**Background**
An online appliance brand sells an emptying tower for the home and needs the robot that docks with it: a round-the-house robot vacuum cleaner and mop. Buyers have hard floors, rugs, low furniture and no wish to handle dust. Most returns follow rough parcels, flat batteries or robots that get stuck. The maker is an injection moulder that assembles appliances by hand.

**Goals**
- Turn on the spot between chair legs 400 mm apart, and pass under furniture 110 mm high.
- Vacuum with 4,000 Pa; sweep 50 mm beyond the body at both front corners.
- Mop while vacuuming, but keep the wet cloth off rugs with 5 mm pile.
- Travel at 0.3 m/s and cross 15 mm thresholds.
- Map rooms in the dark; stop when front or top strikes something.
- Run 3.3 hours on the standard setting.
- Hold 200 ml of dirt and 200 ml of water, 0.3 kg in all.

**Constraints**
- 60,000 a year; factory cost of the robot at most 85 euros.
- At most 3 kg empty.
- 14.4 V supply, at most 55 W.
- The tower supplies 16.7 V, 1 A through two sprung pins, 2 N each, 51 mm to either side of the centre line and 47 mm above the floor. Its suction mouth covers a central rear port 56 mm wide, from 14 to 35 mm above the floor. It sends an infrared beacon.
- A 50 N push on the highest point does no harm.
- The battery is cut off in transit.
- Owners change brushes, filter and cloth with a screwdriver at most.
- IEC 60335-2-2 applies.
- Moulds have two halves and side slides, but no lifters or unscrewing cores. Nothing is adjusted on the line.

## Design

**Turning between chair legs**

The 400 mm gap decides the outline. A D-shaped body sweeps dirt from corners better, but its front corners must stay within 200 mm of the turning centre, which leaves it about 280 mm wide. A round body can use nearly the whole gap. I choose about 350 mm, or 353 mm over the rubbing strip, with both wheels on the cross diameter at a 230 mm track.

Mapping in the dark rules out a ceiling camera. A spinning laser needs a clear view all round, so it stands in a turret on the lid. The lid is at 78 mm and the turret's cap at 96 mm.

The tower fixes the back. A bin under a top hatch would need a long duct to the port. I put bin, tank and mop in one unit that slides out backward, so the emptying tunnel behind the bin is only some 24 mm long. The battery lies across the front and balances it. The roller lies just behind the axle, between the wheels.

For 3.3 hours I take eight 18650 cells: 14.4 V × 5.2 Ah = 75 Wh, or 22.7 W on average. Four cells would last half as long. Twelve would add about 195 g and use up most of the mass margin.

**Keeping wheels, roller and cloth on the floor**

At a 15 mm step, a 68 mm wheel has a lever of √(34² − 19²) = 28 mm. With 3.0 kg loaded, half on each wheel, it needs 14.7 N × 0.028 m = 0.41 N m. Brushless hub motors would do it quietly, but the 85 euro limit sends me to brushed cans and moulded gears. A 5 W motor at 5,600 rpm gives 8.5 mN m. Through 59.8 to 1 and about 70% efficiency that is 0.36 N m running. At 60% efficiency the motor then takes 0.69 A, so its driver's 0.85 A limit allows about 0.44 N m on the step. I size the gears for 0.7 N m.

The last gear pair then carries 0.7 / 0.0144 = 49 N on 5 mm of face at module 0.8, about 35 MPa at the tooth root. Acetal runs against PA6 through the train. The motor drivers limit current so that a stall doesn't strip teeth.

The gear case is itself the swing arm, pivoting on the motor's axis, so the motor lead hardly moves. It drops the wheel 24 mm over 22 degrees. A long spring pulls with about 11.4 N on a 25 mm lug, giving 11.4 × 25 / 66 = 4.3 N at the tyre. That is deliberately less than the wheel's share of the weight, so the arms rest on moulded stops and the body doesn't bob. Two skids beside the caster take a threshold first; the caster's 20 mm roller then climbs only the last 5 mm.

The 40 mm main roller floats in its own frame, 5 mm up and 0.9 mm down. An 11 W motor through 8 to 1 gives about 0.06 N m, or 3 N at the bristles. Each side brush gets a 1.2 W motor through 49.3 to 1: 152 rpm and 0.05 N m, or 0.6 N at the tips. Wheel and side motors share a can face and one pinion mould.

A cam lifts the mop 6 mm. Springs and mop weight need at most about 0.035 N m at the cam, against 0.15 from its small gear motor, and the upright cam holds without current. A second gear motor slides the plate 1.25 mm each way. With 3.6 N on a wet floor and friction near 1 it needs 4.5 mN m, and has 7.

**Air, dirt and water**

Air passes the roller, a silicone flap, the bin and the filter above it, then goes through a duct to the fan and out at the left flank. The filter covers the whole bin. Under it lie 79 cm² × 28.5 mm = 226 ml, less a little draft, plus about 17 ml in the tunnel.

The emptying flap opens outward, so the robot's own suction shuts it. Its spring gives 0.3 N on a 6 mm lever, and the tower starts to open it at about 200 Pa.

The fan is bought, rated 4,000 Pa and 30 W. Its 58 mm impeller at 20,000 rpm moves at 60.7 m/s, for an ideal head of 1.2 × 60.7² = 4,400 Pa. That leaves little for losses.

**Feeling what it hits**

The bumper floats on two chassis pins in diamond slots, which turn a knock on the flank backward onto the switches. It gives 4 mm. Its springs absorb only about a tenth of the 0.135 J at 0.3 m/s; the stops take the rest.

The turret rests on three feet beside the laser's bearing, never on the bearing, and slides 2.4 mm back onto a switch. The laser head needs 0.004 N m. Its motor gives 1.2 mN m through a 5 to 1 belt, so 0.006.

**What the moulds ask**

At 60,000 a year nearly everything is moulded. Chassis and bottom cover are PC-ABS V0. Bin and tank cover are ABS V0, since the bin carries the charging contacts. The bumper is PC-ABS, the other shells are ABS, and the windows and the turret's drum and top are PC. Walls are about 2 mm, with 0.6 degrees of draft on deep hidden faces. Without lifters, the brush guard's hooks are formed through windows beneath them. Where a parting line changes level, the halves shut on leaning faces. Tyres, roller blades and side brushes are TPU, moulded onto hub, core and bristles. Seals are cut from foam or EPDM sheet. Springs, the turned pulley and the stamped contacts come from outside.

**Leads, assembly and service**

Most leads run from sockets near the main board's edges, just under the deck. None is fixed to the shell when it goes on; the touch keys' lead is drawn up through the deck and plugged in afterwards. Twelve spring pins connect the rear unit, so it comes out without a plug.

Wheel modules, side drives, brush frame, laser and rear unit are built aside. The chassis takes wheels, fan, ducts, board and laser from above, then brush frame and battery from below. The rear unit slides in, then shell, bumper and lid close it. Some of the holes that take the gear pins' free ends are slotted along the train, so the gear cases close without adjustment.

The owner unclips the guard to lift out the roller, undoes one screw per side brush, peels off the cloth, and pulls the bin lid to reach the filter.

**Against the brief**

- 400 mm gap: met, 353 mm; only the soft bristles of the side brushes reach beyond the gap, and they bend. 110 mm height: met, 96 mm.
- Mass: met. I specify 2.5 kg; my tally of all parts is nearer 2.7 kg of the 3 kg allowed, so the first robots must be weighed.
- Capacity: met, about 230 ml of dirt and, by estimate, 240 ml of water to the brim, against 200 ml of each. The drives are sized with the 0.3 kg aboard.
- 4,000 Pa: missed on paper. Slip between the impeller's nine blades takes about a fifth of the ideal head and leaves some 3,500 Pa, before other losses. The fan must turn faster; how fast has to be tested, and it costs power and noise.
- Sweep: met. The hub is 154 mm from the centre and the bristles reach 82 mm, so 59 mm passes the strip, where 50 mm is asked.
- Rugs: to be tested. The cloth rises 6 mm, which leaves 1 mm over the pile for its sag, the play of its guides and the tyres' sinking into the pile. If these take more, the cam's lift and the room above the mop must grow. Mopping needs no pause in vacuuming, as pump and mop have motors of their own.
- Speed: met. 0.3 m/s takes 84 rpm at the wheel, and the motor's rated speed gives 94.
- Thresholds: missed on paper. Torque is 0.44 N m against 0.41, too thin a lead on guessed efficiencies, so the drivers' current limit must rise toward the 0.7 N m that the gears are sized for. Grip falls short too. Friction alone would need a coefficient of 1.5, so the tread must catch the edge or the other wheel must push. The bottom cover is only 10 mm up, so it also drags on a 15 mm sill and takes weight off the wheels. The tyres need deeper cleats and the arms stronger springs, both to be sized by tests on such a sill; the springs will cost some of the body's steadiness on its stops.
- Mapping and stopping: both are provided for; to be tested in rooms.
- 3.3 hours: to be tested. It holds only up to 22.7 W; at 55 W the pack lasts 1.4 hours.
- 55 W: met by a limit. Motor and sensor ratings add up to 58 W, without the brushed motors' losses, the controller or what the faster fan adds, though wheels on level floor take well under their 10 W. So the controller measures the battery's current and at 55 W slows the fan, then the roller. With every motor at its rating and the brushed ones 60% efficient, their 23 W take 39 W and the rest some 8 W, so the fan still gets 8 W. At their current limits wheels and roller can take (2 × 0.85 + 2.2) × 14.4 = 56 W; with 4 W for the side brushes and the same 8 W that is 68 W without the fan, so the roller must then give up 13 of its 32 W. Raising the wheels' limit to about 1.35 A for thresholds adds 2 × 0.5 × 14.4 = 14 W, which the roller must give up as well. This costs suction when the other motors work hard; whether it leaves 4,000 Pa in ordinary cleaning has to be tested.
- 50 N on top: to be tested. If one foot takes it all, a 2 mm flange on the turret would see up to 50 × 9.15 / 8 = 57 MPa at its lip, close to what PC bears. From each foot to under the lip it is therefore 3 mm thick, which gives 57 × (2/3)² = 25 MPa. Elsewhere it stays at 2 mm, so that it clears the belt's pulley when a knock slides the turret back.
- Tower: met in place. The port is 56 mm wide, from 14 to 35 mm up; the contacts lie 51 mm to either side, 47 mm up; two receivers beside them face the beacon. The pins push the robot away with 2 × 2 N = 4 N. Whether the idle wheels hold against that has to be tested; if not, their motors must press back.
- Transit: met, a slide switch underneath cuts the supply through a MOSFET. In use the controller switches itself off when the pack runs low, and the tower wakes it again. Against rough parcels there is no carton in the model yet; it must be designed, and dropped with a robot inside.
- Owner service: met, one screwdriver.
- Moulds and assembly: met, slides only and no adjustment.
- IEC 60335-2-2: to be tested.
- 85 euros: not costed; bought parts, mouldings and hand assembly must be priced before release. Brushed motors, the shared pinion, identical side drives and the single bin-and-tank moulding serve it.

The model that follows still has the slower fan, the wheels' 0.85 A limit and the old tyres and wheel springs. I hold back its release for all of these, since each decides a point of the brief.

design.py (build123d, millimetres) builds the pieces and their assembly, and ends with product, the parts list, where each made piece names the folder of its shop programs. Its other words: bodies: what moves as one, the first standing still; joins: how the copies of a body hold; joints: a tree, each at 0 in the pose drawn; stops: copies that meet at the end of a range; couples: gears, screws, belts and cables; followers: pushed along until they touch; rolls: how it runs on the floor; springs: their two ends; cables: drawn only; order: each copy with the way it comes from, and how far; show: about six seconds of the product at work; along: threaded on before the wire is fixed; pushed: stays until it is moved on; in_place: wound, tied or threaded where it sits; limbs: a latch, tab or flap that bends as part of its piece; yearly: how many are made in a year; spec: the ratings, loads, sizes and flows of such a product; drives: what moves each axis; tools: tool points with their payload. Part 1 of 5:

FILE: design.py
"""Robot vacuum and mop, 350 mm. The nose points to -y, the robot's left is +x, the floor is z = 0. The emptying tower is an appliance of its own, and is left out."""

import functools
import math

from build123d import *


def polar(radius, angle, centre=(0, 0)):
    return centre[0] + radius * math.cos(math.radians(angle)), centre[1] + radius * math.sin(math.radians(angle))


def both(*spots):
    """Spots on the left, each followed by its twin on the right."""
    return [(side * x, y) for x, y in spots for side in SIDES]


SIDES = (1, -1)

# Mouldings and their screws
WALL = 2
DRAFT = 0.6  # hidden faces over 3 mm high
ROOT, NOOK = WALL / 2, 1.5  # inside radii, where a wall meets a floor or roof and where two walls meet
SMALL, LARGE = 2.2, 2.9  # thread-forming screws
PILOT = {SMALL: 1.7, LARGE: 2.3}
CLEAR = {SMALL: 2.4, LARGE: 3.2}
BOSS = {SMALL: 4.8, LARGE: 6}
DIMPLE, TURNTABLE_SPRUE = 0.5, (21.5, 0)  # a sprue on a face that is covered is sunk so deep
SPRUE_HOLE, CHASSIS_SPRUE, SHELL_SPRUE = 7, (-10, -6), (0, 24)  # the sprues of the two large mouldings are drilled out

# Skin
BODY_R, SKIRT_Z, SKIN_DRAFT = 174, 19, 1
LID_R, LID_Z, LID_BEVEL = 168.5, 78, 5
DECK_Z = LID_Z - WALL
CEILING = DECK_Z - WALL
DECK_FRONT_R = 160
RIM_Z = 77.4
BUMPER_END, SHELL_END = -2, 2.5  # the gap on each flank
BUMPER_Z, BUMPER_TOP, BUMPER_WALL, BUMPER_TRAVEL, BUMPER_SWAY = 22, 75.1, 2.6, 4, 2.4
STRIP_R, STRIP_INNER_R, STRIP_TOP = 176.6, 166.3, 25
STRIP_RELIEF, STRIP_RELIEF_ANGLES = 1.3, (50, 75)  # its inner edge passes side drive, wheel well and drop sensor when the bumper sways
PANE, PANE_Z, PANE_H, PANE_CORNER, PANE_LEDGE = 1.4, 49.5, 45, 7, 2
BAND_W, SIDE_WINDOW_W, SIDE_WINDOW_ANGLE = 246, 49, 78
BAND_GATE, WINDOW_GATE, GATE_ROOM = 9, 5, 0.45  # each recess leaves room for the stub of its pane's gate
SQUARE, SQUARE_CORNER, SQUARE_ANGLE = 33, 6, 24
VENT_ANGLE, VENT_W, VENT_Z, VENT_ROWS, VENT_PITCH, VENT_H, VENT_BAYS, VENT_RIB = 110, 62, 46, 5, 4, 1.8, 5, 1.2
TURRET = (0, -82)
TURRET_HOLE, DRUM_D, CAP_D, CAP_RING_D, CAP_RING, CAP_Z, CAP_T, CAP_BREAK = 80.5, 71, 76, 52, 0.2, 96, 1, 0.3
TAB_W, TAB_Y, TAB_CORNER = 65, 142, 8
KEY_Y, KEY_PITCH, KEY_D, KEY_PANEL_W, KEY_RELIEF = 0, 21, 14, 18, 0.3
KEYS = [(k * KEY_PITCH, KEY_Y) for k in (-1, 0, 1)]
UNIT_W, UNIT_SEAM_Z, UNIT_SKIRT_Z, UNIT_CORNER = 266, 63, 9.5, 5
PORT_W, PORT_Z = 56, (14, 35)
POCKET_X, POCKET_W, POCKET_Z, POCKET_Y = 56.5, 27, (36, 58.5), 151.5

# Chassis
FLOOR_Z = 12
FLOOR_TOP = FLOOR_Z + WALL
CHASSIS_FRONT_R, CHASSIS_R, LEDGE_Z = 166.5, 171.3, 18.8
BAY_X, BAY_Y, RAIL_X, ROOF_Z = 130.5, 68, 122, 50
TOWERS, TOWER_Z = both((153, 26), (143, 72), (88, -93), (36, -124)), 64
COVER_SCREWS = both((23, -116), (62, -58), (88, -30))
BATTERY, BATTERY_SIZE, BATTERY_WELL_X, BATTERY_ROOF = (-4, -86.5), (135, 37, 37), (-72, 77), 52.5
BOARD_Z, BOARD_T, BOARD_SCREWS = 57, 1.6, [*both((57, -73), (57, -100)), (0, -126)]
BATTERY_SOCKET = (68.5, -86.5)  # its latch faces away from the pack
MAIN_SWITCH, MAIN_SWITCH_Z, MAIN_SWITCH_EAR, MAIN_SWITCH_TRAVEL = (46, -44), 20, 9.5, 3
SOCKETS = {"left wheel": (76.5, -70), "left sensors": (76.5, -87.5), "left side brush": (73, -102), "right wheel": (-76.5, -70), "right sensors": (-76.5, -87.5), "right side brush": (-73, -102),
           "lidar motor": (67.5, -67), "roller": (57, -65), "keys": (-55, -65), "rear unit": (-67.5, -77), "fan": (-65.5, -98.5), "line laser": (-16, -138), "lidar": (-47, -84), "main switch": (47, -65)}
POST_HOLE = BOSS[LARGE] + 1  # two posts of the lidar pass the board
DROP_SENSORS, DROP_Z, DROP_EAR = [(30, -146), (149, -41)], 22.5, 11.5
LASER_SCREWS, LASER_Z = both((13, -147)), 43
CARPET_SENSOR, SPEAKER, SPEAKER_Z = (17, -45), (-150, 51), 24
BUMPER_BOSSES = [polar(169.6, -90 + side * angle) for angle in (12, 36, SIDE_WINDOW_ANGLE) for side in SIDES]
BUMPER_PINS = both((158, -16))
BUMPER_SPRING_X, BUMPER_SPRING_Y, BUMPER_SPRING_Z, BUMPER_SWITCH_Z = 48, (-157, -137), 25.5, 29
SWITCH_L, SWITCH_H, SWITCH_EAR, SWITCH_STROKE, SWITCH_TIP = 8, 5, 7, 3.3, 7.6
BIN_SWITCH, SOCKET_X, SOCKET_SCREWS, SOCKET_Z = (112, 65), -115, [(-111, 58), (-120, 58)], 36

# Gears. Each stage, from the output back to the motor, is (module, wheel teeth, pinion teeth)
PROFILE_SHIFT, BACKLASH, PIN_D, PIN_PLAY, PIN_GRIP = 0.3, 0.1, 2, 0.2, -0.02
WHEEL_STAGES = [(0.8, 36, 14), (0.7, 40, 14), (0.6, 38, 14), (0.5, 36, 12)]  # 59.8 to 1
SIDE_STAGES = [(0.5, 44, 12)] * 3  # 49.3 to 1
BRUSH_STAGES = [(0.6, 28, 14)] * 3  # 8 to 1
WHEEL_AXES, SIDE_AXES, BRUSH_AXES = ([sum(m * (a + b) / 2 for m, a, b in stages[:k]) for k in range(len(stages) + 1)] for stages in (WHEEL_STAGES, SIDE_STAGES, BRUSH_STAGES))
GEAR_FLOOR, PIN_DEPTH, PIN_TOP, PIN_SEAT = 2.4, 1.4, 12.7, PIN_D - 0.03  # a pin is pressed into its case, and its other end lies in the lid
PIN_SOCKET, PIN_SLOT = PIN_D + 0.05, 0.3  # in the lid, and how much longer it is where it is a slot
SIDE_THRUST_D, BRUSH_THRUST_D = 4.2, 6.4
GEAR_BUSH, ROLLER_BUSH = (4, PIN_D + 0.04, 6), (14, 12, 4)  # oil-filled bushes of the roller's drive: outside, bore and length
ROLLER_BUSH_Z, BUSH_SHOULDER_D, ROLLER_PLAY = 0.25 - ROLLER_BUSH[2], 12.6, 0.2  # the shoulder on which the large bush sits, and the acetal journal's play in that bush
LOW_WHEEL, HIGH_WHEEL = (0.5, 4.3), (4.8, 9.8)  # the two planes of gears in a wheel arm
STEP, STEP_ROOM = 3.4, 11.1  # rise from gear to gear, and the inner height of the brush gear cases
JOURNAL_D, DRIVE_SQUARE = 7.8, 5.4  # output shafts of wheels and side brushes
SMALL_CAN, LARGE_CAN = (24.4, 6.4, 2, 17, 3), (27.7, 10, 2.3, 16, 2.5)  # can, pilot, shaft, screw spacing and thread of the 320/370 and 385 motors
LIDAR_CAN = (*SMALL_CAN[:4], 2)
WHEEL_MOTOR_L, SIDE_MOTOR_L, BRUSH_MOTOR_L, LIDAR_MOTOR_L = 31, 19, 38, 12.3

# Drive wheels
TRACK, TYRE_D, TYRE_W, RIM_D, TREAD_BLOCKS = 230, 68, 17, 58, 20
AXLE_Z, ARM_Z, ARM_DROP = TYRE_D / 2, 42, 22
ARM_SLOPE = math.degrees(math.asin((ARM_Z - AXLE_Z) / WHEEL_AXES[-1]))
ARM_Y = -WHEEL_AXES[-1] * math.cos(math.radians(ARM_SLOPE))
ARM_X, ARM_ROOM, ARM_T, ARM_LUG = 126.6, 10.3, 12.5, 25  # the gear plate's inner face; the next two count from it, and the lug from the pivot up
ARM_FINGER = (18.5, 24)  # above the pivot
ARM_SCREWS = [(-18.6, 0), (50, 12.6), (50, -12.6)]
WELL_X, WELL_Y, HOUSING_Z = (105.5, 140.5), (-82, 37), 60.5
HOUSING_SCREWS = [(148.5, -56), (97, -39), (122, 45)]
EAR_W, GUSSET_T, GUSSET_H = 10, 1.6, 11
WHEEL_SPRING_X, WHEEL_SPRING_Y = ARM_X + ARM_T - 1.5, 25
LIFT_SWITCH_X, LIFT_SWITCH_Y = 128.3, ARM_Y + 4 + SWITCH_TIP  # pressed by the last third of the arm's drop
WALL_SENSOR_SCREW = (148, -24)

# Caster
CASTER, CASTER_WELL_D, CASTER_ROOF, CASTER_TOP = (0, -138), 40, 33, 41
CASTER_TRAIL, CASTER_D, CASTER_W = 6, 20, 16
SKID_X, SKID_Z = 22, 5  # two skids lift the nose over a 15 mm threshold, so that the roller climbs only half its radius

# Side brushes
SIDE_HUB, SIDE_REACH, SIDE_ARMS = (114, -103), 82, 3
SIDE_HEADING, SIDE_Z, DISH_Z = 210, 25, 16.4
SIDE_SCREWS, SIDE_LID_SCREW = [(-18, 0), (55, 13), (55, -13)], (57.4, 0)
SIDE_SWEEP_D = 82  # the bottom cover keeps out of this circle, in which the arms turn

# Main brush
ROLLER_Y, ROLLER_D, ROLLER_X, CORE_D = 38, 40, (-85, 75), 22
ROLLER_Z = ROLLER_D / 2
HOOD_R, HOOD_X, FRAME_Z, GUARD_Z = 21, (-96.5, 77.7), 7, 4.5
FLOAT_X, FLOAT_Y, FLOAT_Z, FLOAT_RANGE = 72, -26, 14.4, (-0.8, 4.5)  # the roller can sink 0.9 mm below the floor's level and rise 5 mm
FLOAT_SPRING_AT, FLOAT_SPRING_Z = (-FLOAT_X, 4), (FLOAT_Z + 2.35, 29)
BRUSH_SEAT_X, BRUSH_SLOPE = 80, 17
BRUSH_EARS, BRUSH_LID_SCREWS = [(24, 15), (24, -15)], [(-12.6, 0), (51.4, 0)]
GUARD_HOOKS, GUARD_BARS = [(45, -1), (-45, -1), (62, 1), (-62, 1)], (-31.5, 21.5)
THROAT_W, THROAT_Z, THROAT_R, THROAT_GAP = 76, (21, 38), 91.3, 0.4  # the spout ends in an arc about the frame's pivot
THROAT_Y, SEAL_Y, SEAL_W, SEAL_T = FLOAT_Y + THROAT_R, 67.8, 2, 3
BRUSH_LEAD, BRUSH_LEAD_D = (43.5, 2), 12

# Fan and ducts
FAN, FAN_Z, FAN_EAR_Z, FAN_INLET_D = (-45, -30), (28, 48.5), 40, 24
FAN_SCREWS, FAN_MOUNT_T = [polar(41, angle, FAN) for angle in (160, 225, 315)], 1.5
FAN_NECK_Z = FAN_EAR_Z + WALL + FAN_MOUNT_T - 0.3  # the screws seat on necks, which set the squeeze of the rubber mounts
PIT_X, PIT_Y = 36, -17
DUCT_Z, MOUTH_X, MOUTH_W, MOUTH_Z = 68, -76, 44, (51.5, 59.5)
INLET_SCREWS, OUTLET_SCREWS = [(-92, 22), (-30, 42)], [(42, -11), (20, 56)]

# Lidar
LIDAR_Z, LIDAR_BEARING_Z, BELT_Z, LIDAR_WHEEL_D, LIDAR_PULLEY_D = 63, 66, 69, 58, 11
LIDAR_MOTOR, INDEX_R = polar(50, 45), 21.5
LIDAR_SCREWS, HEAD_SCREWS = [(0, 47), *both((41, -22))], [polar(24.5, 120 * k + 90) for k in range(3)]
LIDAR_POSTS, LIDAR_TEETH = [(TURRET[0] + x, TURRET[1] + y) for x, y in LIDAR_SCREWS], 15
DRUM_Z, DRUM_PIN_D, DRUM_SEAT_D, DRUM_TRAVEL = CEILING - WALL - 0.2, 3.5, 6, 2.4
DRUM_FOOT_Z = DRUM_Z - 1  # the turret's flange is 3 mm thick from each foot to under its lip, and passes over the lidar's pulley elsewhere
DRUM_TAB_X, DRUM_TAB_Y, DRUM_SPRING_Z = 9.5, 40, 68
KEY_BOARD = (60, 16)

# Rear unit
TUB_X, TUB_Y, TUB_TOP, TUB_R, TUB_SHOULDER_Y = 129.5, 70, 60.5, 171.2, 107
BIN_X, BIN_Y, TANK_STEP_X = (-99, 40), (72.4, 130), 72
FILTER_Z, FILTER_GAP, GASKET_T = (42.5, 51.5), 2.5, 1.5  # 230 ml of dirt lie under the filter
FRONT_HOOKS, REAR_HOOK, HOOK_W, HOOK_Z, HOOK_BARB = (-42, 28), -58, 5, 53.5, 0.5
HOOK_TAPER = 3  # degrees on each flank, along which the mould's halves shut
INLET_W, INLET_STUDS = 72, [(x, 42.6) for x in (-30, 0, 30)]
INLET_Z, TUNNEL_W, TUNNEL_Z = (26.5, 38), 48, (16.3, 31)
FLAP_SEAT_Y, FLAP_HINGE, FLAP_SPRING_Y, FLAP_OPEN = 154, (156, 36.5), 162, 50
LIFT_Y, LIFT_Z, GUIDE_X, GUIDE_Z, GUIDE_L, YOKE_Z, YOKE_T = 141.8, 38, 31, (13.2, 17.2), 38, 44.7, 3
YOKE_PIN_X, MOP_SPRING_X, MOP_ROLL = 22, 12, 2
LIFT, MOP_DROP = 6, 1  # the cam lets the mop go below the floor's level, so that its springs press it down
CAM_BASE, CAM_NOSE, CAM_MAGNET = 3.2, 2.2, 5
CAM_THROW = CAM_BASE + MOP_DROP + LIFT - CAM_NOSE
CAM_ANGLE = math.degrees(math.asin((CAM_THROW - LIFT) / CAM_THROW))  # as drawn, with the cloth just on the floor
BAY_SCREWS = [(32, 165), (-32, 165), (57, 147), (-80, 141), (-115, 82)]
LEAD_Y, TUBE_D, TUBE_Y, TUBE_Z = 134, 3, 139, 56
WELD_BEAD = 0.4
BEACON_X, BEACON_Z = 64, 52
PUMP, PUMP_Z, DRIPS = (-113, 102), 34, both((44, 140))
PUMP_PORTS = [(-4, 0), (4, -3.5), (4, 3.5)]
FILLER, FILLER_D, TANK_VENT = (88, 98), 14, (70, 86)
SHAKER, SHAKER_Z, SHAKER_THROW, ECCENTRIC_D = (-62, LIFT_Y), 25.5, 1.25, 7.5
TAB_PIVOT, TAB_SPRING_Y, TAB_TRAVEL = (166.8, 72), 150, 3.5
MOP_Z, MOP_X, MOP_Y, MOP_R = 3, 119, 86, 164
MOP_TOP, MOP_PLAY, HORNS = FLOOR_Z - LIFT - 0.2, SHAKER_THROW + 0.2, (-88, 0, 88)
CARRIER_X, CARRIER_Y, CARRIER_T, CARRIER_BOSS = 36, (118, 155), 1.4, 7
SPREAD_Y, SPREAD_X = 101.5, (18, 62, 102)  # the row of holes that wet the cloth
TAPES, TAPE = [(0, 93), *both((88, 93), (66, 126))], (40, 10, 0.7)


def lean(height):
    """How far a drafted wall leans over its height."""
    return abs(height) * math.tan(math.radians(DRAFT))


def skin_r(z):
    return BODY_R - (z - SKIRT_Z) * math.tan(math.radians(SKIN_DRAFT))


# Sketches


def rect(x0, x1, y0, y1, corner=0):
    with BuildSketch() as outline:
        with Locations(((x0 + x1) / 2, (y0 + y1) / 2)):
            RectangleRounded(abs(x1 - x0), abs(y1 - y0), corner) if corner else Rectangle(abs(x1 - x0), abs(y1 - y0))
    return outline.sketch


def rects(width, depth, *spots, corner=0):
    with BuildSketch() as outline:
        with Locations(*spots or [(0, 0)]):
            RectangleRounded(width, depth, corner) if corner else Rectangle(width, depth)
    return outline.sketch


def discs(diameter, *spots, bore=0):
    with BuildSketch() as outline:
        with Locations(*spots or [(0, 0)]):
            Circle(diameter / 2)
            if bore:
                Circle(bore / 2, mode=Mode.SUBTRACT)
    return outline.sketch


def poly(*corners, corner=0):
    turn = sum(a[0] * b[1] - b[0] * a[1] for a, b in zip(corners, corners[1:] + corners[:1]))
    with BuildSketch() as outline:
        Polygon(*(corners if turn > 0 else corners[::-1]), align=None)
        if corner:
            fillet(outline.vertices(), corner)
    return outline.sketch


def link(a, a_radius, b, b_radius):
    """Two circles and the tangents between them."""
    way = math.degrees(math.atan2(b[1] - a[1], b[0] - a[0]))
    spread = math.degrees(math.acos((a_radius - b_radius) / math.dist(a, b)))
    with BuildSketch() as outline:
        with BuildLine():
            back = ThreePointArc(*(polar(a_radius, way + t, a) for t in (spread, 180, -spread)))
            front = ThreePointArc(*(polar(b_radius, way + t, b) for t in (-spread, 0, spread)))
            Line(back @ 1, front @ 0)
            Line(front @ 1, back @ 0)
        make_face()
    return outline.sketch


def sector(inner, outer, start, end):
    """Part of a ring, between two angles from the nose toward the left."""
    with BuildSketch() as outline:
        with BuildLine():
            arcs = [CenterArc((0, 0), radius, start - 90, end - start) for radius in (inner, outer)]
            Line(arcs[0] @ 0, arcs[1] @ 0)
            Line(arcs[0] @ 1, arcs[1] @ 1)
        make_face()
    return outline.sketch


def eased(corners, roots, radius=ROOT):
    """A section with some of its corners rounded."""
    with BuildSketch() as outline:
        add(poly(*corners))
        fillet([outline.vertices().sort_by_distance((*root, 0))[0] for root in roots], radius)
    return outline.sketch


def blunted(shape, radius=NOOK):
    """A pocket's outline with its outward corners rounded."""
    with BuildSketch() as outline:
        add(shape)
        for face in outline.faces():
            fillet([corner for corner in face.vertices() if (face & Pos(corner) * Face(Wire.make_circle(0.2))).area < 0.45 * math.pi * 0.2**2], radius)
    return outline.sketch


def paired(outline):
    return outline + outline.mirror(Plane.YZ)


def toothed(module, teeth, pinion):
    """20 degree involute teeth. A wheel has a tooth on +x and a pinion a gap, so that they mesh along x."""
    shift, slope, pitch_r = PROFILE_SHIFT * (1 if pinion else -1), math.radians(20), module * teeth / 2
    involute = lambda angle: math.tan(angle) - angle
    half = lambda r: math.degrees((math.pi / 2 + 2 * shift * math.tan(slope) - BACKLASH) / teeth + involute(slope) - involute(math.acos(min(pitch_r * math.cos(slope) / r, 1))))
    radii = [pitch_r + module * (shift + step) for step in (-1.25, 0, 1)]
    edges = []
    for k in range(teeth):
        middle = 360 / teeth * (k + pinion / 2)
        rising, falling = ([polar(r, middle + way * half(r)) for r in radii] for way in (-1, 1))
        edges += [Edge.make_three_point_arc(*rising), Edge.make_line(rising[2], falling[2]), Edge.make_three_point_arc(*falling[::-1]), Edge.make_line(falling[0], polar(radii[0], middle + 360 / teeth - half(radii[0])))]
    with BuildSketch() as outline:
        add(Face(Wire(edges)))
    return outline.sketch


# Features


def prism(outline, start, end, angle=None, on=Plane.XY):
    """A sketch extruded from one height to another. It narrows on its way by the draft; a negative angle widens it."""
    angle = DRAFT * (abs(end - start) > 3.01) if angle is None else angle
    way, solids = on.z_dir * math.copysign(1, end - start), []
    for face in outline.faces():
        with BuildPart() as body:
            extrude(on.offset(start) * face, abs(end - start), dir=way)
            if angle:
                draft([f for f in body.faces() if abs(f.normal_at().dot(way)) < 0.5], Plane(on.offset(start).origin, z_dir=way), angle)
        solids += body.solids()
    return Part(solids)


def spun(section, *spots, on=Plane.XY, arc=360):
    """A section of (radius, height) corners, or its sketch, revolved about each spot."""
    with BuildPart() as body:
        revolve(Plane.XZ * (poly(*section) if isinstance(section, list) else section), Axis.Z, arc)
    return Part([on * Pos(*spot) * solid for spot in spots or [(0, 0)] for solid in body.solids()])


def level_edges(shape, z):
    return shape.edges().filter_by(lambda edge: all(abs((edge @ t).Z - z) < 0.001 for t in (0, 0.3, 1)))


def eaves(body):
    """The edges between a body's walls and its roofs."""
    walls, roofs = (ShapeList(edge for face in body.faces() if low < face.normal_at().Z < high for edge in face.edges()) for low, high in ((-0.1, 0.1), (0.1, 2)))
    return [edge for edge in roofs if edge in walls]


def rounded(outline, start, end, angle=None, radius=ROOT):
    """A prism whose far end is rounded all round."""
    with BuildPart() as body:
        add(prism(outline, start, end, angle))
        fillet(level_edges(body, end), radius)
    return body.part


def pad(outline, start, end, angle=None, on=Plane.XY):
    add(prism(outline, start, end, angle, on))


def pocket(outline, start, end, angle=None, on=Plane.XY):
    add(prism(outline, start, end, angle, on), mode=Mode.SUBTRACT)


def trim(outline, start, end, angle=None, on=Plane.XY):
    add(prism(outline, start, end, angle, on), mode=Mode.INTERSECT)


def pin_holes(diameter, spots, start, end, on=Plane.XY):
    pocket(discs(diameter, *spots), start, end, 0, on)


def lead_ins(diameter, spots, mouth, way, size=0.4):
    """Chamfers at the mouths of holes that run up (1) or down (-1) from there."""
    r = diameter / 2
    add(spun([(0, mouth - way * 0.05), (r + size + 0.05, mouth - way * 0.05), (r - 0.1, mouth + way * (size + 0.1)), (0, mouth + way * (size + 0.1))], *spots), mode=Mode.SUBTRACT)


def pin_slots(spots, mouth, size=0.4):
    """Sockets for gear pins, close across the gear train and long along it, so that a lid goes on however it has shrunk."""
    for x, y in spots:
        slot = lambda radius: link((x - PIN_SLOT / 2, y), radius, (x + PIN_SLOT / 2, y), radius)
        pocket(slot(PIN_SOCKET / 2), mouth - 1, PIN_TOP, 0)
        pocket(slot(PIN_SOCKET / 2 + size + 0.05), mouth - 0.05, mouth + size + 0.1, 45)


def gate_dimple(spot, top):
    add(spun([(0, top - DIMPLE), (2, top - DIMPLE), (2 + 4 * DIMPLE, top + DIMPLE), (0, top + DIMPLE)], spot), mode=Mode.SUBTRACT)


def screw_holes(screw, spots, start, end, on=Plane.XY):
    """Pilots for thread-forming screws, with a lead-in."""
    radius, way, taper = PILOT[screw] / 2, math.copysign(0.4, end - start), lean(end - start) / 2
    return spun([(0, start), (radius + 0.4, start), (radius + taper, start + way), (radius - taper, end), (0, end)], *spots, on=on)


def pilots(screw, spots, start, end, on=Plane.XY):
    add(screw_holes(screw, spots, start, end, on), mode=Mode.SUBTRACT)


def post(spots, top, foot=FLOOR_Z + 0.5, diameter=BOSS[LARGE]):
    return prism(discs(diameter, *spots), top, foot, -DRAFT)


def post_cores(screw, spots, top, depth, foot=FLOOR_Z):
    """A tall post takes its screw from above and is cored out from below."""
    return [screw_holes(screw, spots, top, top - depth), prism(discs(3, *spots), top - depth - 1.5, foot - 1, -DRAFT)]


def skin_ring(outer, inner, low, high):
    """A ring that follows the leaning outer wall, between two depths under it."""
    return spun([(skin_r(z) - depth, z) for depth, z in ((inner, low), (outer, low), (outer, high), (inner, high))])


def facing(angle):
    """The upright plane that looks outward at an angle from the nose toward the left."""
    return Plane((0, 0, 0), (*polar(1, angle), 0), (*polar(1, angle - 90), 0))


def plan(place, spots):
    """Where a piece's own spots lie in the robot, seen from above."""
    return [tuple((place * Pos(*spot)).position)[:2] for spot in spots]


ACROSS, BACK = Plane.YZ, facing(180)  # sketches in (y, z) extruded along +x, and in (-x, z) along +y


def arm_place(side):
    """A wheel's gear train: x from the axle to the pivot, z outward."""
    return Plane((side * ARM_X, 0, AXLE_Z), (0, *polar(1, 180 - ARM_SLOPE)), (side, 0, 0)).location


def side_place(side):
    """A side brush's gear train: x from the brush to the motor, z up."""
    return Location((side * SIDE_HUB[0], SIDE_HUB[1], SIDE_Z), 90 + side * (SIDE_HEADING - 90))


BRUSH_PLACE = Plane((BRUSH_SEAT_X + GEAR_FLOOR, ROLLER_Y, ROLLER_Z), (0, *polar(1, 180 - BRUSH_SLOPE)), (1, 0, 0)).location
BUMPER_SWITCH_Y = BUMPER_SPRING_Y[0] + BUMPER_TRAVEL + 0.3 + SWITCH_L / 2


# Chassis and skin


def brush_well(half_width, grow=0):
    """The well of the roller, with a bay on the left for its motor."""
    x, front, back = half_width + grow, 11 - grow, BAY_Y - 2.4 + 1.7 * grow
    return poly((-x, front), (PIT_X - grow, front), (PIT_X - grow, PIT_Y - grow), (x, PIT_Y - grow), (x, back), (-x, back), corner=NOOK)


def wheel_well(grow=0):
    return rect(WELL_X[0] - grow, WELL_X[1] + grow, WELL_Y[0] - grow, WELL_Y[1] + grow, 2 + grow)


def float_arc(radius):
    """All that lies within a radius of the brush frame's pivot."""
    return prism(discs(2 * radius, (FLOAT_Y, FLOAT_Z)), -THROAT_W, THROAT_W, 0, ACROSS)


def inlet_window(grow=0):
    return rect(-INLET_W / 2 - grow, INLET_W / 2 + grow, INLET_Z[0] - grow, INLET_Z[1] + grow, 3 + grow)


def main_switch_screws():
    return [(MAIN_SWITCH[0] + side * MAIN_SWITCH_EAR, MAIN_SWITCH[1]) for side in SIDES]


def battery_well(grow):
    return rects(BATTERY_WELL_X[1] - BATTERY_WELL_X[0] + 2 * grow, BATTERY_SIZE[1] + 1.4 + 2 * grow, (sum(BATTERY_WELL_X) / 2, BATTERY[1]), corner=1.5 + grow)


@functools.cache
def chassis_blank():
    """The tray that carries every unit"""
    mid_skin = spun([(0, FLOOR_Z + 1), (154.7, FLOOR_Z + 1), (164.7, LEDGE_Z - 1), (CHASSIS_R - 0.5, LEDGE_Z - 1), (CHASSIS_R - 1.2, 80), (0, 80)])
    side_posts = [spot for side in SIDES for spot in plan(side_place(side), SIDE_SCREWS)]
    drops, drop_screws = both(*DROP_SENSORS), both(*[(x, y + DROP_EAR) for x, y in DROP_SENSORS])
    switch_screws, bin_switch_screw = both((BUMPER_SPRING_X + SWITCH_EAR, BUMPER_SWITCH_Y)), (BIN_SWITCH[0] + SWITCH_EAR, BIN_SWITCH[1])
    duct_screws, trough = INLET_SCREWS + OUTLET_SCREWS, (BUMPER_SWITCH_Y - SWITCH_L / 2, BUMPER_SPRING_Y[1])
    foot, under = FLOOR_Z + 0.5, FLOOR_Z - 1
    tall_posts = [(LARGE, both(*HOUSING_SCREWS), ARM_Z, 9), (LARGE, side_posts, SIDE_Z + STEP_ROOM - WALL, 9.5), (SMALL, SOCKET_SCREWS + [bin_switch_screw], SOCKET_Z, 9), (SMALL, LIDAR_POSTS[:1], LIDAR_Z, 8)]
    bosses = [(drop_screws, DROP_Z, foot, 7), (switch_screws, BUMPER_SWITCH_Z, foot, 10.5), (LASER_SCREWS, LASER_Z, CASTER_ROOF - 1, 10), (BOARD_SCREWS[:-1], BOARD_Z, BATTERY_ROOF - 1, 5.5), (duct_screws, ROOF_Z + 5, ROOF_Z - 1, 5.7),
              (FAN_SCREWS, FAN_NECK_Z, FAN_EAR_Z - 3, 6.5), (main_switch_screws(), MAIN_SWITCH_Z, foot, 6.4)]
    with BuildPart() as upper:
        # wells of battery, brush, wheels and caster, the fan's outlet pit, the seats of carpet sensor, speaker and bumper springs, and the towers, all rounded into the floor
        pad(discs(2 * BODY_R + 40), foot, FLOOR_TOP)
        pad(battery_well(WALL), BATTERY_ROOF, foot, -DRAFT)
        pad(brush_well(101.2, WALL), foot, ROOF_Z)
        pad(brush_well(102.8, WALL), foot, ARM_Z)
        pad(paired(wheel_well(WALL)), ARM_Z, foot, -DRAFT)
        pad(discs(CASTER_WELL_D + 2 * WALL, CASTER), CASTER_ROOF, foot, -DRAFT)
        pad(paired(rect(FLOAT_X - 5.5, FLOAT_X + 5.5, FLOAT_Y - 5.5, 10)), foot, 25)
        pad(rect(0, PIT_X + 1, PIT_Y - WALL, 12), foot, ROOF_Z)
        pad(paired(rect(102, BAY_X + 1, BAY_Y - 2.4, BAY_Y + 1)), foot, 30)
        pad(discs(15.6, CARPET_SENSOR), foot, 20)
        pad(discs(24, SPEAKER, bore=18), foot, SPEAKER_Z)
        pad(paired(rect(BUMPER_SPRING_X - 5.2, BUMPER_SPRING_X + 5.2, trough[0], trough[1] + 2) - rect(BUMPER_SPRING_X - 3.4, BUMPER_SPRING_X + 3.4, -170, trough[1])), foot, BUMPER_SWITCH_Z)
        add(post(TOWERS, TOWER_Z, diameter=9.6))
        fillet(level_edges(upper, FLOOR_TOP).filter_by(lambda edge: edge.length < BODY_R), ROOT)
        add(rounded(rect(2.7, PIT_X - 1.7, PIT_Y + 0.7, 9.3, NOOK), ROOF_Z + 0.5, FLOOR_TOP), mode=Mode.SUBTRACT)
        add(post([CASTER], CASTER_TOP, CASTER_ROOF - 1, 8.4))
        fillet(level_edges(upper, CASTER_ROOF).sort_by_distance((*CASTER, CASTER_ROOF))[0], ROOT)
        pad(rects(18, 9, *both((FLOAT_X, FLOAT_Y))), foot, 19)
        pad(rect(-FLOAT_X - 5.2, -FLOAT_X + 5.2, FLOAT_SPRING_AT[1] - 5.2, 15, 4), foot, FLOAT_SPRING_Z[1] + WALL)
        add(spun([(0, foot), (39, foot), (24.6, DISH_Z + WALL), (0, DISH_Z + WALL)], *both(SIDE_HUB)))
        # walls of the rear bay and behind the bumper's gaps, and the notch for the fan's outlet
        pad(paired(rect(BAY_X - 1, BAY_X + 2.6, BAY_Y - 2.4, 120)), foot, 34)
        pocket(rect(-1, 4, FAN[1] + 16.6, 8.4), FAN_Z[0] + 1.6, ROOF_Z + 1, -DRAFT)
        pad(paired(sector(161, 163.6, 88, 95)), foot, 70)
        # seats of drop sensors and bumper pins, ribs under the bumper springs, and ribs from well to well
        add([prism(rects(13.4, 19.4, *drops), foot, DROP_Z - 0.5),
             prism(paired(rect(BUMPER_SPRING_X - 0.7, BUMPER_SPRING_X + 0.7, trough[0], trough[1] + 1)), foot, BUMPER_SPRING_Z - 3.1),
             prism(discs(10.4, *BUMPER_PINS), foot, LEDGE_Z),
             prism(discs(5.4, *BUMPER_PINS), LEDGE_Z - 1, BUMPER_Z + 0.3),
             prism(rects(1.4, 9, (0, -112)) + rects(1.4, 48, (4, -42)) + rects(1.4, 28, *both((112, 52))) + rects(21, 1.4, *both((152.5, 9))), foot, 21)])
        # posts and bosses
        add([post(BOARD_SCREWS[-1:], BOARD_Z, CASTER_ROOF - 1), post(LIDAR_POSTS[1:], LIDAR_Z, BATTERY_ROOF - 1),
             prism(discs(11.4, *COVER_SCREWS), foot, FLOOR_TOP + 2.6), post(COVER_SCREWS, 23, FLOOR_TOP + 2, BOSS[SMALL]), post(FAN_SCREWS, FAN_EAR_Z - FAN_MOUNT_T, diameter=7),
             *[post(spots, top) for _, spots, top, _ in tall_posts], *[post(spots, top, base, BOSS[SMALL]) for spots, top, base, _ in bosses]])
        add(mid_skin, mode=Mode.INTERSECT)
    with BuildPart() as cheeks:
        rail = rect(RAIL_X, BAY_X + 2.4, BAY_Y - 2.4, 120) & discs(2 * CHASSIS_R - 1.2)
        pad(paired(rail + sector(CHASSIS_R - 2.6, CHASSIS_R - 0.6, 115, 130)), LEDGE_Z - 0.5, UNIT_SKIRT_Z)
        add([prism(poly((60, 8), (93, 8), (73, LEDGE_Z), (60, LEDGE_Z)), side * 136, side * 180, 0, ACROSS) for side in SIDES], mode=Mode.SUBTRACT)
        add(mid_skin, mode=Mode.SUBTRACT)
    with BuildPart() as skids:
        pad(poly((-163, 17.2), (CASTER[1] - 3, SKID_Z), (CASTER[1] + 3, SKID_Z), (-125, foot), (-153, FLOOR_Z + 1)), -30, 30, 0, ACROSS)
        trim(rects(2.4, 60, *both((SKID_X, CASTER[1]))), LEDGE_Z, SKID_Z - 1)
    with BuildPart() as chassis:
        add(spun([(0, FLOOR_Z), (155, FLOOR_Z), (165, LEDGE_Z - WALL), (CHASSIS_R, LEDGE_Z - WALL), (CHASSIS_R, LEDGE_Z), (164.5, LEDGE_Z), (154.5, FLOOR_TOP), (0, FLOOR_TOP)]))
        pocket(rect(-180, 180, -180, SHELL_END) - discs(2 * CHASSIS_FRONT_R), FLOOR_Z, 20, 0)
        add(cheeks.part)
        add(skids.part)
        add(upper.part)
        # the rear bay, the dishes of the side brushes, and the wells, which open downward
        add([prism(rect(-BAY_X, BAY_X, BAY_Y, 190, NOOK) + rect(-140, 140, TUB_SHOULDER_Y - 0.6, 190), FLOOR_Z - 0.2, 60, -DRAFT),
             spun([(0, under), (37.5, under), (24, DISH_Z), (0, DISH_Z)], *both(SIDE_HUB)),
             rounded(battery_well(lean(BATTERY_ROOF - WALL - under)), under, BATTERY_ROOF - WALL),
             rounded(brush_well(101.2), under, ROOF_Z - WALL),
             rounded(discs(CASTER_WELL_D + 2 * lean(CASTER_ROOF - WALL - under), CASTER), under, CASTER_ROOF - WALL),
             rounded(paired(rect(FLOAT_X - 3.5, FLOAT_X + 3.5, FLOAT_Y - 3.5, 15, NOOK)), under, 23)], mode=Mode.SUBTRACT)
        add([prism(brush_well(102.8), under, ARM_Z - WALL),
             prism(discs(6.3, FLOAT_SPRING_AT), 22, FLOAT_SPRING_Z[1]),
             prism(paired(wheel_well()), ARM_Z + 1, under, -DRAFT),
             prism(discs(6.4, *TOWERS), TOWER_Z - WALL, under, -DRAFT),
             prism(discs(8, *COVER_SCREWS), FLOOR_Z - 0.3, FLOOR_TOP + 0.6),
             *[prism(link((FLOAT_Y, 8), 2.5, (FLOAT_Y, FLOAT_Z), 2.4), side * (FLOAT_X - 7), side * (FLOAT_X + 7), 0, ACROSS) for side in SIDES]], mode=Mode.SUBTRACT)
        # the fixed mouth that the brush frame's spout sweeps without touching, cored from above
        add(prism(rect(-THROAT_W / 2 - 3.5, THROAT_W / 2 + 3.5, 55, BAY_Y - 1), ROOF_Z - 1, FLOAT_Z + 3) - float_arc(THROAT_R + THROAT_GAP))
        fillet(level_edges(chassis, ROOF_Z - WALL).sort_by_distance((0, THROAT_Y - 6, ROOF_Z - WALL))[0], ROOT)
        add(prism(rect(-THROAT_W / 2 - 0.5, THROAT_W / 2 + 0.5, 55, BAY_Y - WALL), ROOF_Z + 0.5, INLET_Z[1] + 3) - float_arc(THROAT_R + THROAT_GAP + WALL), mode=Mode.SUBTRACT)
        pad(rect(-THROAT_W / 2 - 2, THROAT_W / 2 + 2, BAY_Y - 1.4, BAY_Y + 0.4), FLOOR_Z, INLET_Z[1] + 3)
        # lead-ins of the rear bay: its walls flare, and its rails ramp down
        pocket(paired(poly((BAY_X - 1, 94), (BAY_X + 1.7, TUB_SHOULDER_Y), (BAY_X - 1, TUB_SHOULDER_Y))), FLOOR_Z - 0.2, 40, -DRAFT)
        add(spun([(163, FLOOR_Z), (CHASSIS_R + 1, UNIT_SKIRT_Z + 0.5), (CHASSIS_R + 1, FLOOR_Z)]) & prism(rect(-BAY_X + 0.3, BAY_X - 0.3, BAY_Y, 190), FLOOR_Z + 1, 0), mode=Mode.SUBTRACT)
        # stops of battery and rear unit
        pad(rects(1.4, 5, *[(BATTERY[0] + BATTERY_SIZE[0] / 2 + 1.2, BATTERY[1] + side * 17.8) for side in SIDES]), FLOOR_Z + 10, BATTERY_ROOF - 1, -DRAFT)
        pad(paired(rect(106, 110, BAY_Y - 1, TUB_Y)), FLOOR_Z, FLOOR_Z + 3)
        # saddles of the wheel arms, windows and holes
        add([*[prism(discs(d, (ARM_Y, ARM_Z)), side * (x - 3), side * (x + 3), 0, ACROSS) for side in SIDES for d, x in zip((28.2, 8.3), WELL_X)],
             prism(rects(10.4, 16.4, *drops), DROP_Z + 1, under, -DRAFT),
             prism(discs(12.1, CARPET_SENSOR), 21, under, -DRAFT),
             prism(discs(20.2, SPEAKER), SPEAKER_Z - 2.5, SPEAKER_Z + 0.5),
             prism(discs(12, *both(SIDE_HUB)), DISH_Z - 0.5, DISH_Z + 2.5),
             prism(discs(4.2, CASTER), CASTER_ROOF - 3, CASTER_TOP + 1, 0),
             prism(discs(CLEAR[LARGE], *TOWERS), TOWER_Z - 2.5, TOWER_Z + 0.5),
             prism(rects(11.5, 16, (BATTERY_SOCKET[0] + 1.5, BATTERY_SOCKET[1]), corner=1), BATTERY_ROOF - 2.5, BATTERY_ROOF + 0.5),
             prism(rects(MAIN_SWITCH_TRAVEL + 4, 4, MAIN_SWITCH, corner=0.5), FLOOR_Z - 0.5, FLOOR_TOP + 0.5),
             prism(discs(BRUSH_LEAD_D, BRUSH_LEAD), ROOF_Z - 2.5, ROOF_Z + 0.5)], mode=Mode.SUBTRACT)
        add([*[core for screw, spots, top, depth in tall_posts for core in post_cores(screw, spots, top, depth)], *post_cores(SMALL, BOARD_SCREWS[-1:], BOARD_Z, 6, CASTER_ROOF - WALL),
             *[screw_holes(SMALL, spots, top, top - depth) for spots, top, _, depth in bosses],
             screw_holes(SMALL, LIDAR_POSTS[1:], LIDAR_Z, LIDAR_Z - 9), screw_holes(SMALL, COVER_SCREWS, FLOOR_TOP + 0.6, 21.5), screw_holes(SMALL, BUMPER_PINS, BUMPER_Z + 0.3, BUMPER_Z - 6.2), prism(discs(3.6, *FAN_SCREWS), FAN_NECK_Z - 8, under, -DRAFT)], mode=Mode.SUBTRACT)
    return chassis.part


def chassis_mouth():
    """The window toward the bin, and the flat seat of its seal"""
    return prism(inlet_window(), SEAL_Y, THROAT_Y - 4, 1, BACK) + prism(rect(-THROAT_W / 2 - 3, THROAT_W / 2 + 3, FLOOR_Z - 1, INLET_Z[1] + 4), SEAL_Y, SEAL_Y + 3, 0, BACK)


def make_chassis():
    with BuildPart() as chassis:
        add(chassis_blank())
        add(chassis_mouth(), mode=Mode.SUBTRACT)
        pin_holes(SPRUE_HOLE, [CHASSIS_SPRUE], FLOOR_Z - 1, FLOOR_TOP + 1)
    return chassis.part


def make_bottom_cover():
    """Shuts the battery in, keeps the brush frame's pivots in their slots and stops its arms"""
    left = [(30, -123), (38, -112), (80, -112), (80, -62), (96, -48), (96, -19), (78, -19), (78, 6)]
    with BuildPart() as cover:
        pad(poly(*left, *[(-x, y) for x, y in left[::-1]], corner=2) - discs(CASTER_WELL_D + 2, CASTER) - discs(SIDE_SWEEP_D, *both(SIDE_HUB)), FLOOR_Z - WALL, FLOOR_Z)
        pad(battery_well(0) & discs(SIDE_SWEEP_D + 2 * WALL, SIDE_HUB), FLOOR_Z, FLOOR_TOP)  # a step shuts the well's corner above the left brush
        pad(discs(7.6, *COVER_SCREWS), FLOOR_Z - 0.1, FLOOR_TOP + 0.6)
        pin_holes(4.8, COVER_SCREWS, FLOOR_Z - 3, FLOOR_Z + 0.8)
        pin_holes(CLEAR[SMALL], COVER_SCREWS, FLOOR_Z, FLOOR_TOP + 1)
        pin_holes(13, [CARPET_SENSOR], FLOOR_Z - 3, FLOOR_Z + 1)
        pocket(rects(16, 11, MAIN_SWITCH, corner=4), FLOOR_Z - WALL - 0.5, FLOOR_Z + 0.5)
        pocket(paired(rect(FLOAT_X - 3.4, FLOAT_X + 3.4, FLOAT_Y - 2.5, 10)), FLOOR_Z + 1, FLOOR_Z - 0.4)
    return cover.part


def unit_opening(grow=0):
    """The rear unit's outline, seen from behind."""
    half, top = UNIT_W / 2 + grow, UNIT_SEAM_Z + grow
    with BuildSketch() as outline:
        Polygon((-half - 0.6, 0), (half + 0.6, 0), (half - 0.2, top), (-half + 0.2, top), align=None)
        fillet(outline.vertices().group_by(Axis.Y)[-1], UNIT_CORNER + grow)
    return outline.sketch


def tab_outline(grow=0):
    return rect(-TAB_W / 2 - grow, TAB_W / 2 + grow, TAB_Y - grow, 200, TAB_CORNER + grow)


def vent_slots(side):
    """Five rows of slots in a rear flank, crossed by four ribs."""
    bay, middle = (VENT_W + VENT_RIB) / VENT_BAYS, polar(skin_r(VENT_Z), VENT_ANGLE - 90)[1]
    spots = [(middle + (k - (VENT_BAYS - 1) / 2) * bay, VENT_Z + (row - (VENT_ROWS - 1) / 2) * VENT_PITCH) for k in range(VENT_BAYS) for row in range(VENT_ROWS)]
    return prism(rects(bay - VENT_RIB, VENT_H + 0.3, *spots), side * BODY_R, side * (BODY_R - 30), DRAFT, ACROSS)


def flank_bevels(end, way, wall, low, high):
    """A chamfer behind each end of a skin, widest at its foot: the mould's halves meet along it, and so shut at an angle"""
    with BuildPart() as bevel:
        for z, size in ((low - 1, wall - 0.4), (high, -0.05)):
            x, y = skin_r(z) - wall, end + way * lean(z - low + 1)
            add(Plane.XY.offset(z) * poly((x + size + 1, y - way), (x - 1, y + way * (size + 1)), (x - 1, y - way)))
        loft(ruled=True)
    return [bevel.part, bevel.part.mirror(Plane.YZ)]


@functools.cache
def shell_blank():
    low, root = SKIRT_Z - 0.5, (skin_r(CEILING) - WALL, CEILING)
    with BuildPart() as shell:
        add(spun(eased([(0, CEILING), root, (skin_r(low) - WALL, low), (skin_r(low), low), (skin_r(DECK_Z), DECK_Z), (skin_r(DECK_Z) - 1.4, RIM_Z), (LID_R + 0.8, RIM_Z), (LID_R + 0.4, DECK_Z), (0, DECK_Z)], [root])))
        pocket(rect(-190, 190, -190, SHELL_END) - discs(2 * DECK_FRONT_R), low - 1, LID_Z, -DRAFT)
        add(flank_bevels(SHELL_END, 1, WALL, low, CEILING - ROOT - 0.5), mode=Mode.SUBTRACT)
        # skirt behind the bumper, ribs that hold the rear unit down, and the catch of its tab
        pad(sector(DECK_FRONT_R - 4, DECK_FRONT_R - 2.4, -52, 52), CEILING + 1, CEILING - 6)
        for x in (62, 112):
            pad(rects(1.5, math.sqrt(166**2 - x**2) - 73, *both((x, (math.sqrt(166**2 - x**2) + 73) / 2))), CEILING + 1, UNIT_SEAM_Z + 0.1)
        pad(rects(1.4, 112, *both((98, 8))) + rects(196, 1.4, (0, 64), (0, -26)), CEILING + 1, CEILING - 2)
        pad(rect(-14, 14, TAB_Y - 4, TAB_Y - 2), CEILING + 1, CEILING - 2)
        pad(discs(BOSS[LARGE], *TOWERS), TOWER_Z, CEILING + 1, -DRAFT)
        pilots(LARGE, TOWERS, TOWER_Z, CEILING)
        # openings for turret, touch keys, rear unit and tab
        pin_holes(TURRET_HOLE, [TURRET], CEILING - 0.5, LID_Z)
        pocket(rects(KEY_BOARD[0] + 0.6, KEY_BOARD[1] + 0.6, (0, KEY_Y), corner=2), DECK_Z + 0.5, DECK_Z - 1)
        pocket(rects(KEY_BOARD[0] - 2, KEY_BOARD[1] - 2.4, (0, KEY_Y), corner=0.5), CEILING - 0.5, DECK_Z - 0.5)
        add(prism(unit_opening(0.4), BAY_Y + 20, 190, 0, BACK) - prism(discs(2 * 169.5), 0, LID_Z, 0), mode=Mode.SUBTRACT)
        pocket(tab_outline(0.5), LID_Z, UNIT_SEAM_Z - 1, -DRAFT)
    return shell.part


def make_upper_shell():
    with BuildPart() as shell:
        add(shell_blank())
        add([vent_slots(side) for side in SIDES], mode=Mode.SUBTRACT)
        pin_holes(SPRUE_HOLE, [SHELL_SPRUE], CEILING - 1, DECK_Z + 1)
    return shell.part


def make_lid_plate():
    with BuildPart() as lid:
        add(spun([(0, DECK_Z), (LID_R, DECK_Z), (LID_R, DECK_Z + 1.1), (LID_R - LID_BEVEL, LID_Z), (0, LID_Z)]))
        add(spun([(0, DECK_Z - 1), (TURRET_HOLE / 2 - 0.5, DECK_Z - 1), (TURRET_HOLE / 2 - 0.5, LID_Z - 0.5), (TURRET_HOLE / 2 + 0.5, LID_Z + 0.5), (0, LID_Z + 0.5)], TURRET), mode=Mode.SUBTRACT)
        pocket(tab_outline(0.4), DECK_Z - 0.5, LID_Z + 0.5)
        # the oval of the three touch keys
        pocket(link(KEYS[0], KEY_PANEL_W / 2, KEYS[-1], KEY_PANEL_W / 2) - discs(KEY_D, *KEYS), LID_Z - KEY_RELIEF, LID_Z + 0.5)
    return lid.part


def pane_prism(width, angle=0, middle=0, shrink=0):
    """A window's outline, drawn inward from outside the bumper."""
    outline = rects(width - 2 * shrink, PANE_H - 2 * shrink, (middle, PANE_Z), corner=PANE_CORNER - shrink)
    return prism(outline, BODY_R + 1, math.sqrt(165**2 - (width / 2 + abs(middle)) ** 2), DRAFT, facing(angle))


def band_prism(shrink=0):
    """The band's outline, drawn in toward the robot's axis: its ends stand square to the skin, so that no edge runs out thin."""
    end = math.sqrt(skin_r(PANE_Z) ** 2 - (BAND_W / 2) ** 2)
    stretch = (skin_r(PANE_Z) / end) ** 2
    with BuildPart() as body:
        for reach in (BODY_R + 1, end - 10):
            outline = rects(BAND_W / stretch - 2 * shrink, PANE_H - 2 * shrink - 2 * lean(BODY_R + 1 - reach), (0, PANE_Z), corner=PANE_CORNER - shrink)
            add(facing(0).offset(reach) * outline.face().transform_geometry(Matrix([[stretch * reach / end, 0, 0, 0], [0, 1, 0, 0], [0, 0, 1, 0]])))
        loft(ruled=True)
    return body.part

def window_opening(outline, gate, angle=0, middle=0):
    """A recess for the pane with a notch under its gate, and the opening inside its ledge."""
    notch = prism(rects(gate + 3, 4, (middle, PANE_Z - PANE_H / 2 + 2 - GATE_ROOM), corner=0.5), BODY_R + 1, BODY_R - 12, DRAFT, facing(angle))
    return ((outline(0) + notch) & skin_ring(-5, PANE, 0, 100)) + outline(PANE_LEDGE)


def window_openings():
    return [window_opening(band_prism, BAND_GATE), *[window_opening(functools.partial(pane_prism, *window), WINDOW_GATE, *window[1:]) for window in SIDE_WINDOWS]]


# Each side recess: its width, the way that its slide draws, and where its middle lies across that way
SIDE_WINDOW_Y = polar(math.sqrt((skin_r(PANE_Z) - PANE / 2) ** 2 - SIDE_WINDOW_W**2 / 4), SIDE_WINDOW_ANGLE - 90)[1]
SIDE_WINDOWS = [(SIDE_WINDOW_W * math.sin(math.radians(SIDE_WINDOW_ANGLE)) + 0.9, side * 90, side * SIDE_WINDOW_Y) for side in SIDES]


@functools.cache
def bumper_blank():
    under, shoulder = BUMPER_TOP - 1.8, BUMPER_TOP - 2.2
    with BuildPart() as bumper:
        add(spun([(skin_r(BUMPER_Z) - BUMPER_WALL, BUMPER_Z), (skin_r(BUMPER_Z), BUMPER_Z), (skin_r(shoulder), shoulder), (skin_r(shoulder) - 0.7, shoulder + 1.4), (skin_r(shoulder) - 2.4, BUMPER_TOP),
                  (DECK_FRONT_R + 5, BUMPER_TOP), (DECK_FRONT_R + 5, under), (skin_r(under) - BUMPER_WALL - 0.6, under), (skin_r(under) - BUMPER_WALL, under - 0.6)]))
        pocket(rect(-190, 190, BUMPER_END, 190), BUMPER_Z - 1, LID_Z, -DRAFT)
        add(flank_bevels(BUMPER_END, -1, BUMPER_WALL, BUMPER_Z, under - 1), mode=Mode.SUBTRACT)
        pad(discs(4.6, *BUMPER_BOSSES), BUMPER_Z, under + 0.5, -DRAFT)
        pilots(SMALL, BUMPER_BOSSES, BUMPER_Z, BUMPER_Z + 6)
    return bumper.part


def make_bumper():
    with BuildPart() as bumper:
        add(bumper_blank())
        add(window_openings(), mode=Mode.SUBTRACT)
    return bumper.part


def make_bumper_strip():
    """The rubbing strip carries the bumper, and floats on two pins of the chassis. Its diamond slots turn a knock on the flank backward, onto the switches, and centre it again."""
    seat, face = skin_r(BUMPER_Z) + 0.15, BUMPER_SPRING_Y[0]
    with BuildSketch() as section:
        Polygon((STRIP_INNER_R, SKIRT_Z), (STRIP_R - 0.8, SKIRT_Z), (STRIP_R, SKIRT_Z + 1), (STRIP_R - 0.2, STRIP_TOP), (seat, STRIP_TOP), (seat, BUMPER_Z), (STRIP_INNER_R, BUMPER_Z), align=None)
        fillet(section.vertices().group_by(Axis.Y)[-1].sort_by(Axis.X)[-1], 1.2)
    with BuildPart() as strip:
        add(spun(section.sketch))
        pocket(rect(-190, 190, BUMPER_END, 190), SKIRT_Z + 1, STRIP_TOP + 1, -DRAFT)
        pocket(rect(-190, 190, BUMPER_END, 190), SKIRT_Z - 1, SKIRT_Z + 1)
        pocket(paired(sector(STRIP_INNER_R - 1, STRIP_INNER_R + STRIP_RELIEF, *STRIP_RELIEF_ANGLES)), SKIRT_Z, BUMPER_Z)
        # slotted tongues, and the tabs that press springs and switches
        x, y = BUMPER_PINS[0]
        pad(paired(rect(x - 5.2 - BUMPER_SWAY, x + 11, y - BUMPER_TRAVEL - 5.5, y + 5.5, 3)), SKIRT_Z, BUMPER_Z)
        places = [(x, y - 0.25), (x + BUMPER_SWAY, y - BUMPER_TRAVEL / 2), (x, y - BUMPER_TRAVEL + 0.25), (x - BUMPER_SWAY, y - BUMPER_TRAVEL / 2)]
        with BuildSketch() as slot:
            add(poly(*places))
            offset(amount=2.9)
        pocket(paired(slot.sketch), SKIRT_Z - 1, BUMPER_Z + 1, 0)
        pad(rects(7 + 2 * BUMPER_SWAY, 5, *both((BUMPER_SPRING_X, face - 2.2))), SKIRT_Z, BUMPER_Z)
        pad(rects(6 + 2 * BUMPER_SWAY, 2.4, *both((BUMPER_SPRING_X, face - 1.2))), BUMPER_Z - 1, BUMPER_SWITCH_Z + SWITCH_H)
        pin_holes(CLEAR[SMALL], BUMPER_BOSSES, SKIRT_Z - 1, BUMPER_Z + 1)
        pin_holes(4.6, BUMPER_BOSSES, SKIRT_Z - 1, SKIRT_Z + 1.9)
    return strip.part


def pane(outline):
    return skin_ring(0, PANE, 0, 100) & outline(shrink=0.15)


def make_front_band():
    with BuildPart() as band:
        add(pane(band_prism))
        for side in SIDES:
            centre = side * skin_r(PANE_Z) * math.sin(math.radians(SQUARE_ANGLE))
            pocket(rects(SQUARE * math.cos(math.radians(SQUARE_ANGLE)) + 1.2, SQUARE + 1.2, (centre, PANE_Z), corner=SQUARE_CORNER), BODY_R - 4, 140, 3, facing(0))
    return band.part


def make_front_lens():
    """Lies behind a square hole of the band, in front of a line laser."""
    with BuildPart() as lens:
        add(skin_ring(PANE, PANE + 1.2, 0, 100))
        trim(rects(SQUARE + 5, SQUARE + 5, (0, PANE_Z), corner=SQUARE_CORNER + 1), BODY_R, BODY_R - 8, DRAFT, facing(0))
    return lens.part


def make_side_window():
    with BuildPart() as window:
        add(pane(functools.partial(pane_prism, SIDE_WINDOW_W)))
    return window.part


def make_turret_drum():
    """Dark plastic that the lidar's infrared passes. It floats on the lidar's three feet: a knock slides it back onto a switch, until its lip meets the deck."""
    r, flange, top, lip = DRUM_D / 2, DRUM_Z + WALL, CAP_Z - CAP_T - 2, TURRET_HOLE / 2 - DRUM_TRAVEL
    rim, pins = TURRET_HOLE / 2 + DRUM_TRAVEL + 0.4, [(x, y - (DRUM_SEAT_D - DRUM_PIN_D) / 2) for x, y in LIDAR_SCREWS]
    with BuildPart() as drum:
        add(spun([(r - 1.5, DRUM_Z), (rim, DRUM_Z), (rim, flange), (lip, flange), (lip, flange + 1.8), (r + 0.1, flange + 1.8), (r - 0.2, top), (r - 1.8, top)]))
        # ears with their pins, and the tabs for spring and switch
        pad(Sketch() + [link((0, 0), 12, pin, 6) for pin in pins] - discs(2 * r - 1), DRUM_FOOT_Z, flange)
        pad(discs(DRUM_PIN_D, *pins), DRUM_FOOT_Z + 0.1, DRUM_FOOT_Z - 2.8)
        pad(rects(6, WALL, *both((DRUM_TAB_X, DRUM_TAB_Y - WALL / 2))), DRUM_Z + 0.1, LIDAR_Z + 2.4)
    return drum.part


def make_turret_top():
    r, top = DRUM_D / 2, CAP_Z - CAP_T
    with BuildPart() as roof:
        add(spun([(0, top - 1.6), (r - 3.2, top - 1.6), (r - 3.1, top - 3.6), (r - 1.9, top - 3.6), (r - 1.85, top - 2), (r, top - 2), (r + 0.05, top - 3.8), (r + 1.2, top - 3.8), (CAP_D / 2, top - 1), (CAP_D / 2, top), (0, top)]))
        gate_dimple((0, 0), top)
    return roof.part


def make_turret_cap():
    """Aluminium with a spun grain and one fine ring."""
    with BuildPart() as cap:
        pad(discs(CAP_D), 0, CAP_T)
        chamfer(level_edges(cap, CAP_T), CAP_BREAK)
        add(spun([(CAP_RING_D / 2, CAP_T - CAP_RING), (CAP_RING_D / 2 + 2 * CAP_RING, CAP_T + CAP_RING), (CAP_RING_D / 2 - 2 * CAP_RING, CAP_T + CAP_RING)]), mode=Mode.SUBTRACT)
    return cap.part


# Gears


def gear(stage, wheel, pinion_stage=None, pinion=None, bore=PIN_D + PIN_PLAY):
    """A wheel between two heights, dished on its free face, with the next stage's pinion on the other."""
    module, teeth, _ = stage
    free, way = (wheel[0], 1) if pinion and pinion[1] > wheel[1] else (wheel[1], -1)
    with BuildPart() as part:
        pad(toothed(module, teeth, False), *wheel, 0)
        pocket(discs(module * (teeth - 8.5), bore=bore + 3.4), free, free + way * (wheel[1] - wheel[0] - 2))
        if pinion:
            pad(toothed(pinion_stage[0], pinion_stage[2], True), *pinion, 0)
            pin_holes(bore, [(0, 0)], -1, 15)
            lead_ins(bore, [(0, 0)], min(*wheel, *pinion), 1, 0.3)
    return part.part


def pinion(stage, shaft):
    """Pressed on a motor's knurled shaft."""
    with BuildPart() as part:
        pad(toothed(stage[0], stage[2], True), 0, 4, 0)
        add(spun([(0, -1), (shaft / 2 + 0.2, -1), (shaft / 2 + 0.2, 0), (shaft / 2 - 0.02, 0.3), (shaft / 2 - 0.02, 5), (0, 5)]), mode=Mode.SUBTRACT)
    return part.part


def make_motor_pinion():
    return pinion(WHEEL_STAGES[3], SMALL_CAN[2])


def make_first_wheel_gear():
    return gear(WHEEL_STAGES[3], LOW_WHEEL, WHEEL_STAGES[2], (LOW_WHEEL[1], HIGH_WHEEL[1]))


def make_second_wheel_gear():
    return gear(WHEEL_STAGES[2], HIGH_WHEEL, WHEEL_STAGES[1], (LOW_WHEEL[0], HIGH_WHEEL[0]))


def make_third_wheel_gear():
    return gear(WHEEL_STAGES[1], LOW_WHEEL, WHEEL_STAGES[0], (LOW_WHEEL[1], HIGH_WHEEL[1]))


def make_wheel_output_gear():
    """Runs in the gear case and in the bush; its square end drives the hub."""
    with BuildPart() as part:
        add(gear(WHEEL_STAGES[0], HIGH_WHEEL))
        add(spun([(0, -6.4), (JOURNAL_D / 2 - 0.3, -6.4), (JOURNAL_D / 2, -6.1), (JOURNAL_D / 2, 0.3), (4.7, 0.3), (4.8, 5), (0, 5)]))
        add(spun([(0, 6.5), (3.8, 6.5), (3.75, 10.05), (2.9, 10.05), (2.9, ARM_T - 0.3), (2.6, ARM_T), (0, ARM_T)]))
        pad(rects(DRIVE_SQUARE, DRIVE_SQUARE, corner=0.6), -6.4, -13)
        pilots(LARGE, [(0, 0)], -13, -3)
        pocket(discs(3.4), ARM_T, -1.5)
    return part.part


def make_side_gear():
    return gear(SIDE_STAGES[0], (STEP + 0.9, 2 * STEP + 0.5), SIDE_STAGES[0], (0.4, STEP + 0.9))
